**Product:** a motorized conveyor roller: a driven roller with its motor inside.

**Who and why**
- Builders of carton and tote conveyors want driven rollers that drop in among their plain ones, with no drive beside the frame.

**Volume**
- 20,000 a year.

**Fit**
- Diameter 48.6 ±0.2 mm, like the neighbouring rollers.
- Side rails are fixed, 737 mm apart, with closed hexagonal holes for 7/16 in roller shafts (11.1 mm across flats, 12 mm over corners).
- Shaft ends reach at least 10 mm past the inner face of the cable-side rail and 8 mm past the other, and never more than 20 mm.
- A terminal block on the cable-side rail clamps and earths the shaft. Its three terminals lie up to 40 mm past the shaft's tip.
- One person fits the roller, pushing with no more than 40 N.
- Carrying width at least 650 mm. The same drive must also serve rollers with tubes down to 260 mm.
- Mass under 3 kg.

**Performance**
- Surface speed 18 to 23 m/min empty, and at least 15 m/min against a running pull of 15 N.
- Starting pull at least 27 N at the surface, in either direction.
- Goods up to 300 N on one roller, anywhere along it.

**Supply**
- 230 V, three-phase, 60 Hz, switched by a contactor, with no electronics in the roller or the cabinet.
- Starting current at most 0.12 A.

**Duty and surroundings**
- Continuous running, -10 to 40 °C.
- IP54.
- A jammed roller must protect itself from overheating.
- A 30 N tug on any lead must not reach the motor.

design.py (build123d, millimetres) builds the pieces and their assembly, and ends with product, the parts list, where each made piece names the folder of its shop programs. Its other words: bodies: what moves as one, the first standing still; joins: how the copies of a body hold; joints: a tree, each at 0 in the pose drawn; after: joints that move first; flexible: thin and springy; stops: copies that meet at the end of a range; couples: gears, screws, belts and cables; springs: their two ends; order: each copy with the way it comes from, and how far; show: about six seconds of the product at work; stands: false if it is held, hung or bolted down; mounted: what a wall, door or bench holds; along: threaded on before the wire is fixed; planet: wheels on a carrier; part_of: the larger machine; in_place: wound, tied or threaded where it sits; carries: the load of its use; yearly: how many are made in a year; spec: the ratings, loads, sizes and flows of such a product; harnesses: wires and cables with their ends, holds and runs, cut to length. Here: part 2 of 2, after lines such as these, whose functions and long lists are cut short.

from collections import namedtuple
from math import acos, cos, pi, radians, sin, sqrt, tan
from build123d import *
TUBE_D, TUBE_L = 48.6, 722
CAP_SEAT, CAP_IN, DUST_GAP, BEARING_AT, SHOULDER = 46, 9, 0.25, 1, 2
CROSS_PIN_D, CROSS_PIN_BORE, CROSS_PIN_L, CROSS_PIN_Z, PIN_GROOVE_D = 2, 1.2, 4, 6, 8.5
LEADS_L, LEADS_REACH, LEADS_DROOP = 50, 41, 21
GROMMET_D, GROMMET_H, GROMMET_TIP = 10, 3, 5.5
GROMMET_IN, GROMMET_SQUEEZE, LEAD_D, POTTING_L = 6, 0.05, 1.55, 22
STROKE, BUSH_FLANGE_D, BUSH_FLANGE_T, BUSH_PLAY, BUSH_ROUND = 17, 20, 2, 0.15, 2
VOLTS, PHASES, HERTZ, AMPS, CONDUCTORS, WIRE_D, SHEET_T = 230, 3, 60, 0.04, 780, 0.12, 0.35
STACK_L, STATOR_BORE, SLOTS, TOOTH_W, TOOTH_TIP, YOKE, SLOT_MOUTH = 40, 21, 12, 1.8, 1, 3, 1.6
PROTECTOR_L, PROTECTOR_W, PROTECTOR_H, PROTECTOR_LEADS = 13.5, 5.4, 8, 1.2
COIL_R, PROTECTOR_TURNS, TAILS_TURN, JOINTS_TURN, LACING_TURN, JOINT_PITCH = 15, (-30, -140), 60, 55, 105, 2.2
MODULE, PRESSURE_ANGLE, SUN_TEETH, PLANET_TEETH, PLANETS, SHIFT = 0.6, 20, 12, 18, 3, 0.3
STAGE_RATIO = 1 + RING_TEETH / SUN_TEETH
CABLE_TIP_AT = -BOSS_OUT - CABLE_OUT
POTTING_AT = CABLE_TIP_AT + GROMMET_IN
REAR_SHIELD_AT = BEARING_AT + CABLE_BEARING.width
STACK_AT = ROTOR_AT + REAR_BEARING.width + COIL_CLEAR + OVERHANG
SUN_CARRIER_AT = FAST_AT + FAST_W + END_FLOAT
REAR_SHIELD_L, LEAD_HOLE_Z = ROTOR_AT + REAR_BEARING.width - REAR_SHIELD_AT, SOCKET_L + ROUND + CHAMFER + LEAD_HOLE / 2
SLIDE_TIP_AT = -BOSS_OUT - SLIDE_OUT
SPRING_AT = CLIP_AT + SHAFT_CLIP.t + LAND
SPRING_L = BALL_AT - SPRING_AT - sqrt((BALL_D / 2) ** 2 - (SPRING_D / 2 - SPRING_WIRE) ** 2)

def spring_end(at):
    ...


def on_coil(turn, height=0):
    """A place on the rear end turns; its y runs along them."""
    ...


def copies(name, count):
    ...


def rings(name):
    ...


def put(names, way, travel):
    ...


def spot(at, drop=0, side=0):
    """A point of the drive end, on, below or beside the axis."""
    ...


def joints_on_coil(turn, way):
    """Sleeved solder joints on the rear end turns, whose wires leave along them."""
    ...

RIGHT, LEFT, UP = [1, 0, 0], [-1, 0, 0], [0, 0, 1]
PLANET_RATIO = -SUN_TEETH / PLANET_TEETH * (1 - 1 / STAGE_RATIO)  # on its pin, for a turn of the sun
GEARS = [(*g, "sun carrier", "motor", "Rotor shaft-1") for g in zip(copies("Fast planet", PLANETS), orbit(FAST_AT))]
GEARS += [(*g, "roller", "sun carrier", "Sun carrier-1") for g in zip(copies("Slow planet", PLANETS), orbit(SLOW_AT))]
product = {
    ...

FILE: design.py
    "joints": [
        {"name": "motor", "type": "hinge", "on": "stator", "moves": "rotor", "at": spot(STACK_AT), "axis": LEFT},
        {"name": "sun carrier", "type": "hinge", "on": "stator", "moves": "sun carrier", "at": spot(SUN_CARRIER_AT), "axis": LEFT},
        {"name": "roller", "type": "hinge", "on": "stator", "moves": "roller", "at": spot(BEARING_AT), "axis": LEFT},
        {"name": "idle bearing", "type": "hinge", "on": "roller", "moves": "bush", "at": spring_end(BEARING_AT).position, "axis": LEFT},
        {"name": "push", "type": "slide", "on": "bush", "moves": "sliding shaft", "at": spring_end(0).position, "axis": RIGHT, "range": [0, STROKE]},
        *[{"name": wheel.lower(), "type": "hinge", "on": carrier, "moves": wheel.lower(), "at": place.position, "axis": LEFT} for wheel, place, carrier, *_ in GEARS],
    ],
    "couples": [
        {"follows": "sun carrier", "drive": "motor", "ratio": 1 / STAGE_RATIO, "planet": True, "between": ["Fast planet-1", "Rotor shaft-1"]},
        {"follows": "roller", "drive": "sun carrier", "ratio": 1 / STAGE_RATIO, "planet": True, "between": ["Slow planet-1", "Sun carrier-1"]},
        *[{"follows": wheel.lower(), "drive": drive, "ratio": PLANET_RATIO, "planet": True, "between": [wheel, sun]} for wheel, _, _, drive, sun in GEARS],
    ],
    "stops": [{"joint": "push", "at": 0, "between": ["Shaft clip-1", "Hex bush-1"]}, {"joint": "push", "at": STROKE, "between": ["Sliding shaft-1", "Ball-1"]}],
    "springs": [{"copy": "Spring-1", "from": ["sliding shaft", spring_end(SPRING_AT).position], "to": ["bush", spring_end(SPRING_AT + SPRING_L).position]}],
    "harnesses": [{  # the frame's terminal block clamps the cable shaft and earths the roller; the fuses are the conveyor's
        "name": "Motor leads", "after": "@rear end",
        "ends": {"coil": joints_on_coil(JOINTS_TURN, 1),
                 "mains": {"by": "open", "at": spot(CABLE_TIP_AT - LEADS_REACH, LEADS_DROOP), "out": [-0.5, 0, 0.87], "row": [0, 1, 0]}},
        "holds": {"lacing": {"by": "tape", "on": "Winding-1", "at": on_coil(LACING_TURN, 2).position, "along": on_coil(LACING_TURN).y_axis.direction, "after": "@wound stator"},
                  "sleeve end": {"at": spot(POTTING_AT + POTTING_L), "along": RIGHT},
                  "potting": {"by": "Potting-1", "at": spot(POTTING_AT + POTTING_L / 2), "along": RIGHT, "after": "Potting-1"}},
        "runs": [{"via": ["coil", 13, "lacing", 49, on_coil(150, 8).position, spot(REAR_SHIELD_AT + LEAD_HOLE_Z, COIL_R / 2), spot(REAR_SHIELD_AT + CROSS_PIN_Z), "sleeve end"],
                  "cover": "sleeve"},
                 ["sleeve end", POTTING_L / 2, "potting", LEADS_L + GROMMET_IN + POTTING_L / 2, spot(CABLE_TIP_AT - GROMMET_H), spot(CABLE_TIP_AT - LEADS_REACH / 2, 3), "mains"]],
        "wires": [[phase, f"coil.{n}", f"mains.{n}", f"AWG22 {colour}", AMPS] for n, phase, colour in ((1, "U", "grey"), (2, "V", "white"), (3, "W", "black"))],  # UL1430, 105 C
    }, *[{  # each protector lies between the end of its phase and the star point
        "name": f"Protector {phase}", "after": "@wound stator",
        "ends": {"case": {"on": protector, "by": "lead", "at": (on_coil(turn, PROTECTOR_LEADS) * Pos(0, PROTECTOR_L / 2, 0)).position,
                          "out": on_coil(turn).y_axis.direction, "row": on_coil(turn).x_axis.direction, "pitch": JOINT_PITCH},
                 "coil": joints_on_coil(turn + TAILS_TURN, -1)},
        "runs": [["case", 10, "coil"]],
        "wires": [[net, f"case.{n}", f"coil.{n}", "AWG26 white PTFE", AMPS] for n, net in ((1, f"{phase}2"), (2, "Star"))],
    } for phase, protector, turn in zip("UV", copies("Thermal protector", 2), PROTECTOR_TURNS)]],
    "order": [
        {"group": "wound stator", "steps": [  # coils and wedges are drawn in together
            {"put": ["Stator core-1"]}, put(copies("Slot liner", SLOTS), LEFT, 50), put(copies("Slot wedge", SLOTS), LEFT, 50),
            {"put": ["Winding-1"], "in_place": "wound"}, put(copies("Thermal protector", 2), RIGHT, 10), put("Coil sleeve-1", RIGHT, 20), put("Coil sleeve-2", LEFT, 20)]},
        {"group": "rear end", "steps": [
            {"put": ["Cable cap-1"]}, put(rings("Cable"), LEFT, 20), put("Bore circlip-1", LEFT, 15), put("Cable shaft-1", RIGHT, 30),
            put("Rear shield-1", LEFT, 20), put("Cross pin-1", UP, 25), put("Wave washer-1", LEFT, 10)]},
        {"group": "rotor", "steps": [  # the cage is cast in place
            {"put": ["Rotor core-1"]}, put("Rotor cage-1", LEFT, 50), put("Rotor shaft-1", LEFT, 75),
            put(rings("Rear"), RIGHT, 15), put(rings("Front"), LEFT, 25)]},
        {"group": "sun carrier", "steps": [{"put": ["Sun carrier-1"]}, put(copies("Fast pin", PLANETS), RIGHT, 15)]},
        {"group": "output carrier", "steps": [{"put": ["Output carrier-1"]}, put(copies("Slow pin", PLANETS), RIGHT, 15), put("Output shaft-1", LEFT, 10)]},
        {"group": "cover", "steps": [  # grease keeps the planets on their pins
            {"put": ["Gearbox cover-1"]}, put(rings("Output"), RIGHT, 20), put("@output carrier", RIGHT, 35), put("Output circlip-1", LEFT, 25),
            put(copies("Slow planet", PLANETS), RIGHT, 10)]},
        {"group": "shell", "steps": [{"put": ["Drive hub-1"]}, put("Tube-1", LEFT, 175)]},
        {"group": "bush", "steps": [{"put": ["Hex bush-1"]}, put(rings("Idle"), LEFT, 20), put("Circlip-1", LEFT, 10)]},
        {"group": "sprung shaft", "steps": [{"put": ["Sliding shaft-1"]}, put("Shaft clip-1", UP, 20)]},
        {"group": "spring end", "steps": [
            {"put": ["Idle cap-1"]}, put("@bush", RIGHT, 25), put("Idle circlip-1", RIGHT, 15), put("@sprung shaft", RIGHT, 45),
            put("Spring-1", RIGHT, 25), put("Ball-1", RIGHT, 15), put("Spring casing-1", RIGHT, 55)]},
        {"put": ["Motor housing-1"]}, put("@wound stator", LEFT, 120), put("Front shield-1", LEFT, 50), put("Ring gear-1", LEFT, 40),
        put("@rotor", RIGHT, 115), put("@rear end", RIGHT, 25),
        {"put": ["Potting-1"], "in_place": "poured"}, put("Grommet-1", RIGHT, 15),  # the slack is drawn out of the leads, and the resin goes in from the tip as a paste
        put("Thrust washer-1", LEFT, 40), put(copies("Fast planet", PLANETS), LEFT, 40), put("@sun carrier", LEFT, 40),
        put("Thrust washer-2", LEFT, 30), put("@cover", LEFT, 25),  # the gears are greased before the cover is staked in
        put("@shell", LEFT, 180), put("@spring end", LEFT, 70),
    ],
    "show": [
        {"move": {"push": STROKE}, "seconds": 0.8}, {"move": {"push": 0}, "seconds": 0.4},
        {"move": {"motor": 720 * STAGE_RATIO ** 2, "idle bearing": -720}, "seconds": 5, "steady": True},  # the frame holds both shafts still
    ],
    "carries": [{"on": ["Tube-1"], "newtons": 300}],
    "spec": {
        "volts": VOLTS, "watts": 11, "ip": 54, "size": [TUBE_L - CABLE_TIP_AT - SLIDE_TIP_AT, TUBE_D, TUBE_D], "grams": 2400,
        "mates": [["Sliding shaft-1", "hex roller"], ["Cable shaft-1", "hex roller"]],
        "work": [{"drive": "motor", "by": "motor", "out": "roller", "travel": 360 / STAGE_RATIO ** 2, "newtons": 660, "rated": 50},
                 {"drive": "push", "by": "finger", "out": "push", "travel": STROKE}],
        "loads": [{"joint": "roller", "newton_metres": 0.66}],
    },
}
